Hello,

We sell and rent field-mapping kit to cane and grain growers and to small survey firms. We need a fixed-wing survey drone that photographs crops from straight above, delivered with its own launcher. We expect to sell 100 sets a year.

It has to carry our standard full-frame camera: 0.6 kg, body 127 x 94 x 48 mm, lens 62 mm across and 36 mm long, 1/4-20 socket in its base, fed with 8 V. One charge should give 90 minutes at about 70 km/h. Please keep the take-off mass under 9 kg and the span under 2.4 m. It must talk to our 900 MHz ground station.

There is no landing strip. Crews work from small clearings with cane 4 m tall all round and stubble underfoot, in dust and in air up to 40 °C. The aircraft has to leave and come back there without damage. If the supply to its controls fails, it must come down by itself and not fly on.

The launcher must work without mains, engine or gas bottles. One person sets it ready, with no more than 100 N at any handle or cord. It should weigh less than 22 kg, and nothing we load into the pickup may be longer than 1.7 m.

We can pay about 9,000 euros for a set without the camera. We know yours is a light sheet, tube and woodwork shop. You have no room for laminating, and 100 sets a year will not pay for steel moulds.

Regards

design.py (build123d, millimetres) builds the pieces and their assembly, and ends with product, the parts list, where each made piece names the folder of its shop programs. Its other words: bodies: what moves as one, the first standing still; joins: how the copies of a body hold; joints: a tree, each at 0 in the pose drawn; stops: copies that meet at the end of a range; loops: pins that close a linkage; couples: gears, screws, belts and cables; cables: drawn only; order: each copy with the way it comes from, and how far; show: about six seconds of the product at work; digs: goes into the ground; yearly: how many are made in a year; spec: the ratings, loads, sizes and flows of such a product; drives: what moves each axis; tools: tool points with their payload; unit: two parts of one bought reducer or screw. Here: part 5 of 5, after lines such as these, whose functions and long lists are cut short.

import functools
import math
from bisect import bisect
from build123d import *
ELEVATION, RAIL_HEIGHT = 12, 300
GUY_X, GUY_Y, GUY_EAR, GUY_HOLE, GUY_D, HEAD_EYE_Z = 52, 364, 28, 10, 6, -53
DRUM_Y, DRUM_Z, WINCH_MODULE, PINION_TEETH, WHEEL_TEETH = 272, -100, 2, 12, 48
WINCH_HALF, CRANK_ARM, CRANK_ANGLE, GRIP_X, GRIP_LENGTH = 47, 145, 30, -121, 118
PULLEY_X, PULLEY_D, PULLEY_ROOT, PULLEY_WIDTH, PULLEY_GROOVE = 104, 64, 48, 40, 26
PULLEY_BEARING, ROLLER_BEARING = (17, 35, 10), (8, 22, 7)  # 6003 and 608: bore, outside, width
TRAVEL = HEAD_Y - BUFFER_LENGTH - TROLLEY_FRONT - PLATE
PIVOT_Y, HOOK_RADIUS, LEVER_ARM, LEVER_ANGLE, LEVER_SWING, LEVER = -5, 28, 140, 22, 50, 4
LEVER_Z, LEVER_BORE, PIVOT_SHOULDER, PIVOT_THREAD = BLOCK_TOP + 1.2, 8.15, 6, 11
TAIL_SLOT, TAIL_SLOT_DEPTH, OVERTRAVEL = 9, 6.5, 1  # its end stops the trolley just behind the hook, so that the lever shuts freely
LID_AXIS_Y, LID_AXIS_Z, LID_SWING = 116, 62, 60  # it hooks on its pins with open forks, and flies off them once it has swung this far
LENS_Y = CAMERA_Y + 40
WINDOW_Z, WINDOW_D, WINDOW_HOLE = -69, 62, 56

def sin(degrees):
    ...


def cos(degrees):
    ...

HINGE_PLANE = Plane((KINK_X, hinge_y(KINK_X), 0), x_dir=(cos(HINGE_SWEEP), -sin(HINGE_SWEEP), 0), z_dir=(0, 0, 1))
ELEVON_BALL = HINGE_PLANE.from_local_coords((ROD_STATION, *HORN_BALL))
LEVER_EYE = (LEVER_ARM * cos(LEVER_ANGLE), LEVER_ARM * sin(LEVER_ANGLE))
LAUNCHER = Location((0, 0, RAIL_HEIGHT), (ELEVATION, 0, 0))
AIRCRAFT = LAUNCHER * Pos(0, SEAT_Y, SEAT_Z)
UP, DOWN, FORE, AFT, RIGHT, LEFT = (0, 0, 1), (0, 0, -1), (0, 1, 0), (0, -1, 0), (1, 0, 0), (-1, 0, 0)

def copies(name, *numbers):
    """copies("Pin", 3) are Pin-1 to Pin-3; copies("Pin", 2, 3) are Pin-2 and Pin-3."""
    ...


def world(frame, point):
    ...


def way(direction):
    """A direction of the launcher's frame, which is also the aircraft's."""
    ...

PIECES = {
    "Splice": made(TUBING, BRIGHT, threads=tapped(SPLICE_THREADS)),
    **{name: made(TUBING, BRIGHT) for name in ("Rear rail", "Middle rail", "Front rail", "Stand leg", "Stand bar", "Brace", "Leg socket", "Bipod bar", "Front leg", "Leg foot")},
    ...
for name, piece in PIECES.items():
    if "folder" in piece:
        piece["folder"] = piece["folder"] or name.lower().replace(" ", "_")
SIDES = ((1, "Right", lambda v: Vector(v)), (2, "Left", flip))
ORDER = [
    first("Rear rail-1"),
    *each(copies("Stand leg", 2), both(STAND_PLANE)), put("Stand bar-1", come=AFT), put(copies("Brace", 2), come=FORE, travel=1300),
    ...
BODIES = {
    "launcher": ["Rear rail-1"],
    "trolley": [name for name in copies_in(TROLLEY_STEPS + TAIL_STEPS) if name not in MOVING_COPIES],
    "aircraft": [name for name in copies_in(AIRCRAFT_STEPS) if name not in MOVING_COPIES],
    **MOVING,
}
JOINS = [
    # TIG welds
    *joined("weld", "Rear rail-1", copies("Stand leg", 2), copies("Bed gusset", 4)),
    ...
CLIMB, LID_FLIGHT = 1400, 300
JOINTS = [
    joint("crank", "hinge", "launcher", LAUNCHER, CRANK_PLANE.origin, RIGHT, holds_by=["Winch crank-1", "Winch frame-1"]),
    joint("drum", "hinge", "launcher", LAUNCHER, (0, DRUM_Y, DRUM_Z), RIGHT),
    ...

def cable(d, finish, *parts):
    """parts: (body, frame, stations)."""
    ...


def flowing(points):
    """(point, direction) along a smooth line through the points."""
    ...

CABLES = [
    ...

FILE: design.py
    # The cord that lifts the winch's pawl; its free end is hitched to the bed.
    cable(1.5, "#2a1c18 fabric", ("launcher", LAUNCHER, flowing([(-WINCH_HALF, 300, -84), (-70, 304, -95), (-91, 314, -101), (-112, 326, -99), (-122, 338, -89), (-128, 350, -72), (-121, 360, -50),
                                                                 (-96, GUY_Y, -40), (-GUY_X - GUY_EAR / 2, GUY_Y, -40)]))),
    cable(3, "#2a1c18 fabric", ("lever", LAUNCHER, [((LEVER_EYE[0], PIVOT_Y + LEVER_EYE[1], LEVER_Z + LEVER), Vector(0, -sin(ELEVATION), -cos(ELEVATION)))]),
          ("launcher", Location(), flowing([(117, 28, 308), (98, 18, 240), (67, 12, 163), (24, 8, 81), (-18, 0, 24), (-80, -24, 1.6), (-140, -44, 1.6), (-200, -70, 1.6)]))),
]

ROLLING = {
    **{f"roller {k}": round(math.degrees(2 * TRAVEL / ROLLER_BEARING[1])) * (-1) ** (k + (k < 5)) for k in range(1, 9)},
    **{f"pulley {k}": -round(math.degrees(TRAVEL / PULLEY_ROOT)) for k in (1, 2)},
}
# Wound to 1100 N, the elastics give 10 g and 16.3 m/s against a stalling speed of 14.
ELASTIC_PULL, LAUNCH_PUSH, BRAKE_PULL = 1200, 900, 2300  # N: the elastics wound right in, their share on the aircraft, and the brake rope's peak

product = {
    "name": "Mapping wing on its catapult",
    "yearly": 100,
    "pieces": PIECES,
    "bodies": BODIES,
    "joins": JOINS,
    "joints": JOINTS,
    "stops": [
        {"joint": "trolley", "at": -OVERTRAVEL, "between": ["Tail pin-1", "Latch block-1"]},
        {"joint": "trolley", "at": TRAVEL, "between": ["Trolley frame-2", "Buffer-1"]},
        {"joint": "aircraft", "at": 0, "between": ["Launch peg-1", "Right cheek-1"]},
        *[{"joint": "lever", "at": at, "between": ["Release lever-1", "Stop pin-1"]} for at in (0, LEVER_SWING)],
        *[{"joint": f"blade {k}", "at": at, "between": [f"Blade-{k}", "Yoke-1"]} for k in (1, 2) for at in (0, 90)],
    ],
    "loops": [{"between": [f"{side.lower()} rod", f"{side.lower()} elevon"], "type": "ball", "at": world(AIRCRAFT, turn(ELEVON_BALL)), "axis": way(turn(HINGE_PLANE.x_dir))} for _, side, turn in SIDES],
    "couples": [
        {"follows": "drum", "drive": "crank", "ratio": -PINION_TEETH / WHEEL_TEETH, "between": ["Winch drum-1", "Winch crank-1"], "unit": True},
    ],
    "drives": [
        {"joint": "propeller", "by": ["Motor stator-1", "Motor rotor-1"], "rated": 0.9, "peak": 1.1, "speed": 51000},
        *[{"joint": f"{side.lower()} servo", "by": [f"Servo-{k}", f"Servo disc-{k}"], "rated": 0.6, "peak": 1, "speed": 400} for k, side, _ in SIDES],
        {"joint": "latch", "by": ["Latch servo-1", "Latch spline-1"], "rated": 0.6, "peak": 1, "speed": 400},
    ],
    "tools": [{"on": "Camera cradle-1", "at": world(AIRCRAFT, (0, LENS_Y, WINDOW_Z)), "payload_kg": 0.6}],
    "digs": copies("Ground stake", 2),
    "cables": CABLES,
    "order": ORDER,
    "show": [
        {"move": {"crank": 360, "right servo": 45, "left servo": -45}, "seconds": 0.9},
        {"move": {"safety pin": 20, "right servo": -45, "left servo": 45}, "seconds": 0.6},
        {"move": {"lever": LEVER_SWING, "right servo": 25, "left servo": 25}, "seconds": 0.4},
        {"move": {"trolley": TRAVEL, **ROLLING}, "seconds": 1},
        {"move": {"aircraft": 700}, "seconds": 0.3, "steady": True},
        {"move": {"aircraft": 900, "blade 1": 90, "blade 2": 90, "propeller": 360}, "seconds": 0.5, "steady": True},
        {"move": {"aircraft": CLIMB, "propeller": 1800, "right servo": -40, "left servo": 40}, "seconds": 1.3, "steady": True},
        {"move": {"blade 1": 0, "blade 2": 0, "latch": 90, "right servo": 0, "left servo": 0}, "seconds": 0.6},
        {"move": {"lid.turn": LID_SWING}, "seconds": 0.4},
        {"move": {"lid.slide": LID_FLIGHT}, "seconds": 0.4},
    ],
    "spec": {
        "grams": 7500 + 16000,  # the aircraft, and an estimate for the launcher
        "volts": 22.2,
        "loads": [
            *[{"on": name, "newtons": ELASTIC_PULL / 2, "way": way(FORE)} for name in copies("Eye bolt", 2)],
            *[{"on": name, "newtons": ELASTIC_PULL, "way": way(AFT)} for name in copies("Pulley", 2)],
            {"on": "Winch frame-1", "newtons": ELASTIC_PULL, "way": way(FORE)},
            {"on": "Brake lug-1", "newtons": BRAKE_PULL, "way": way(FORE)},
            *[{"on": name, "newtons": LAUNCH_PUSH / 2, "way": way(AFT)} for name in copies("Launch peg", 2)],
        ],
    },
}
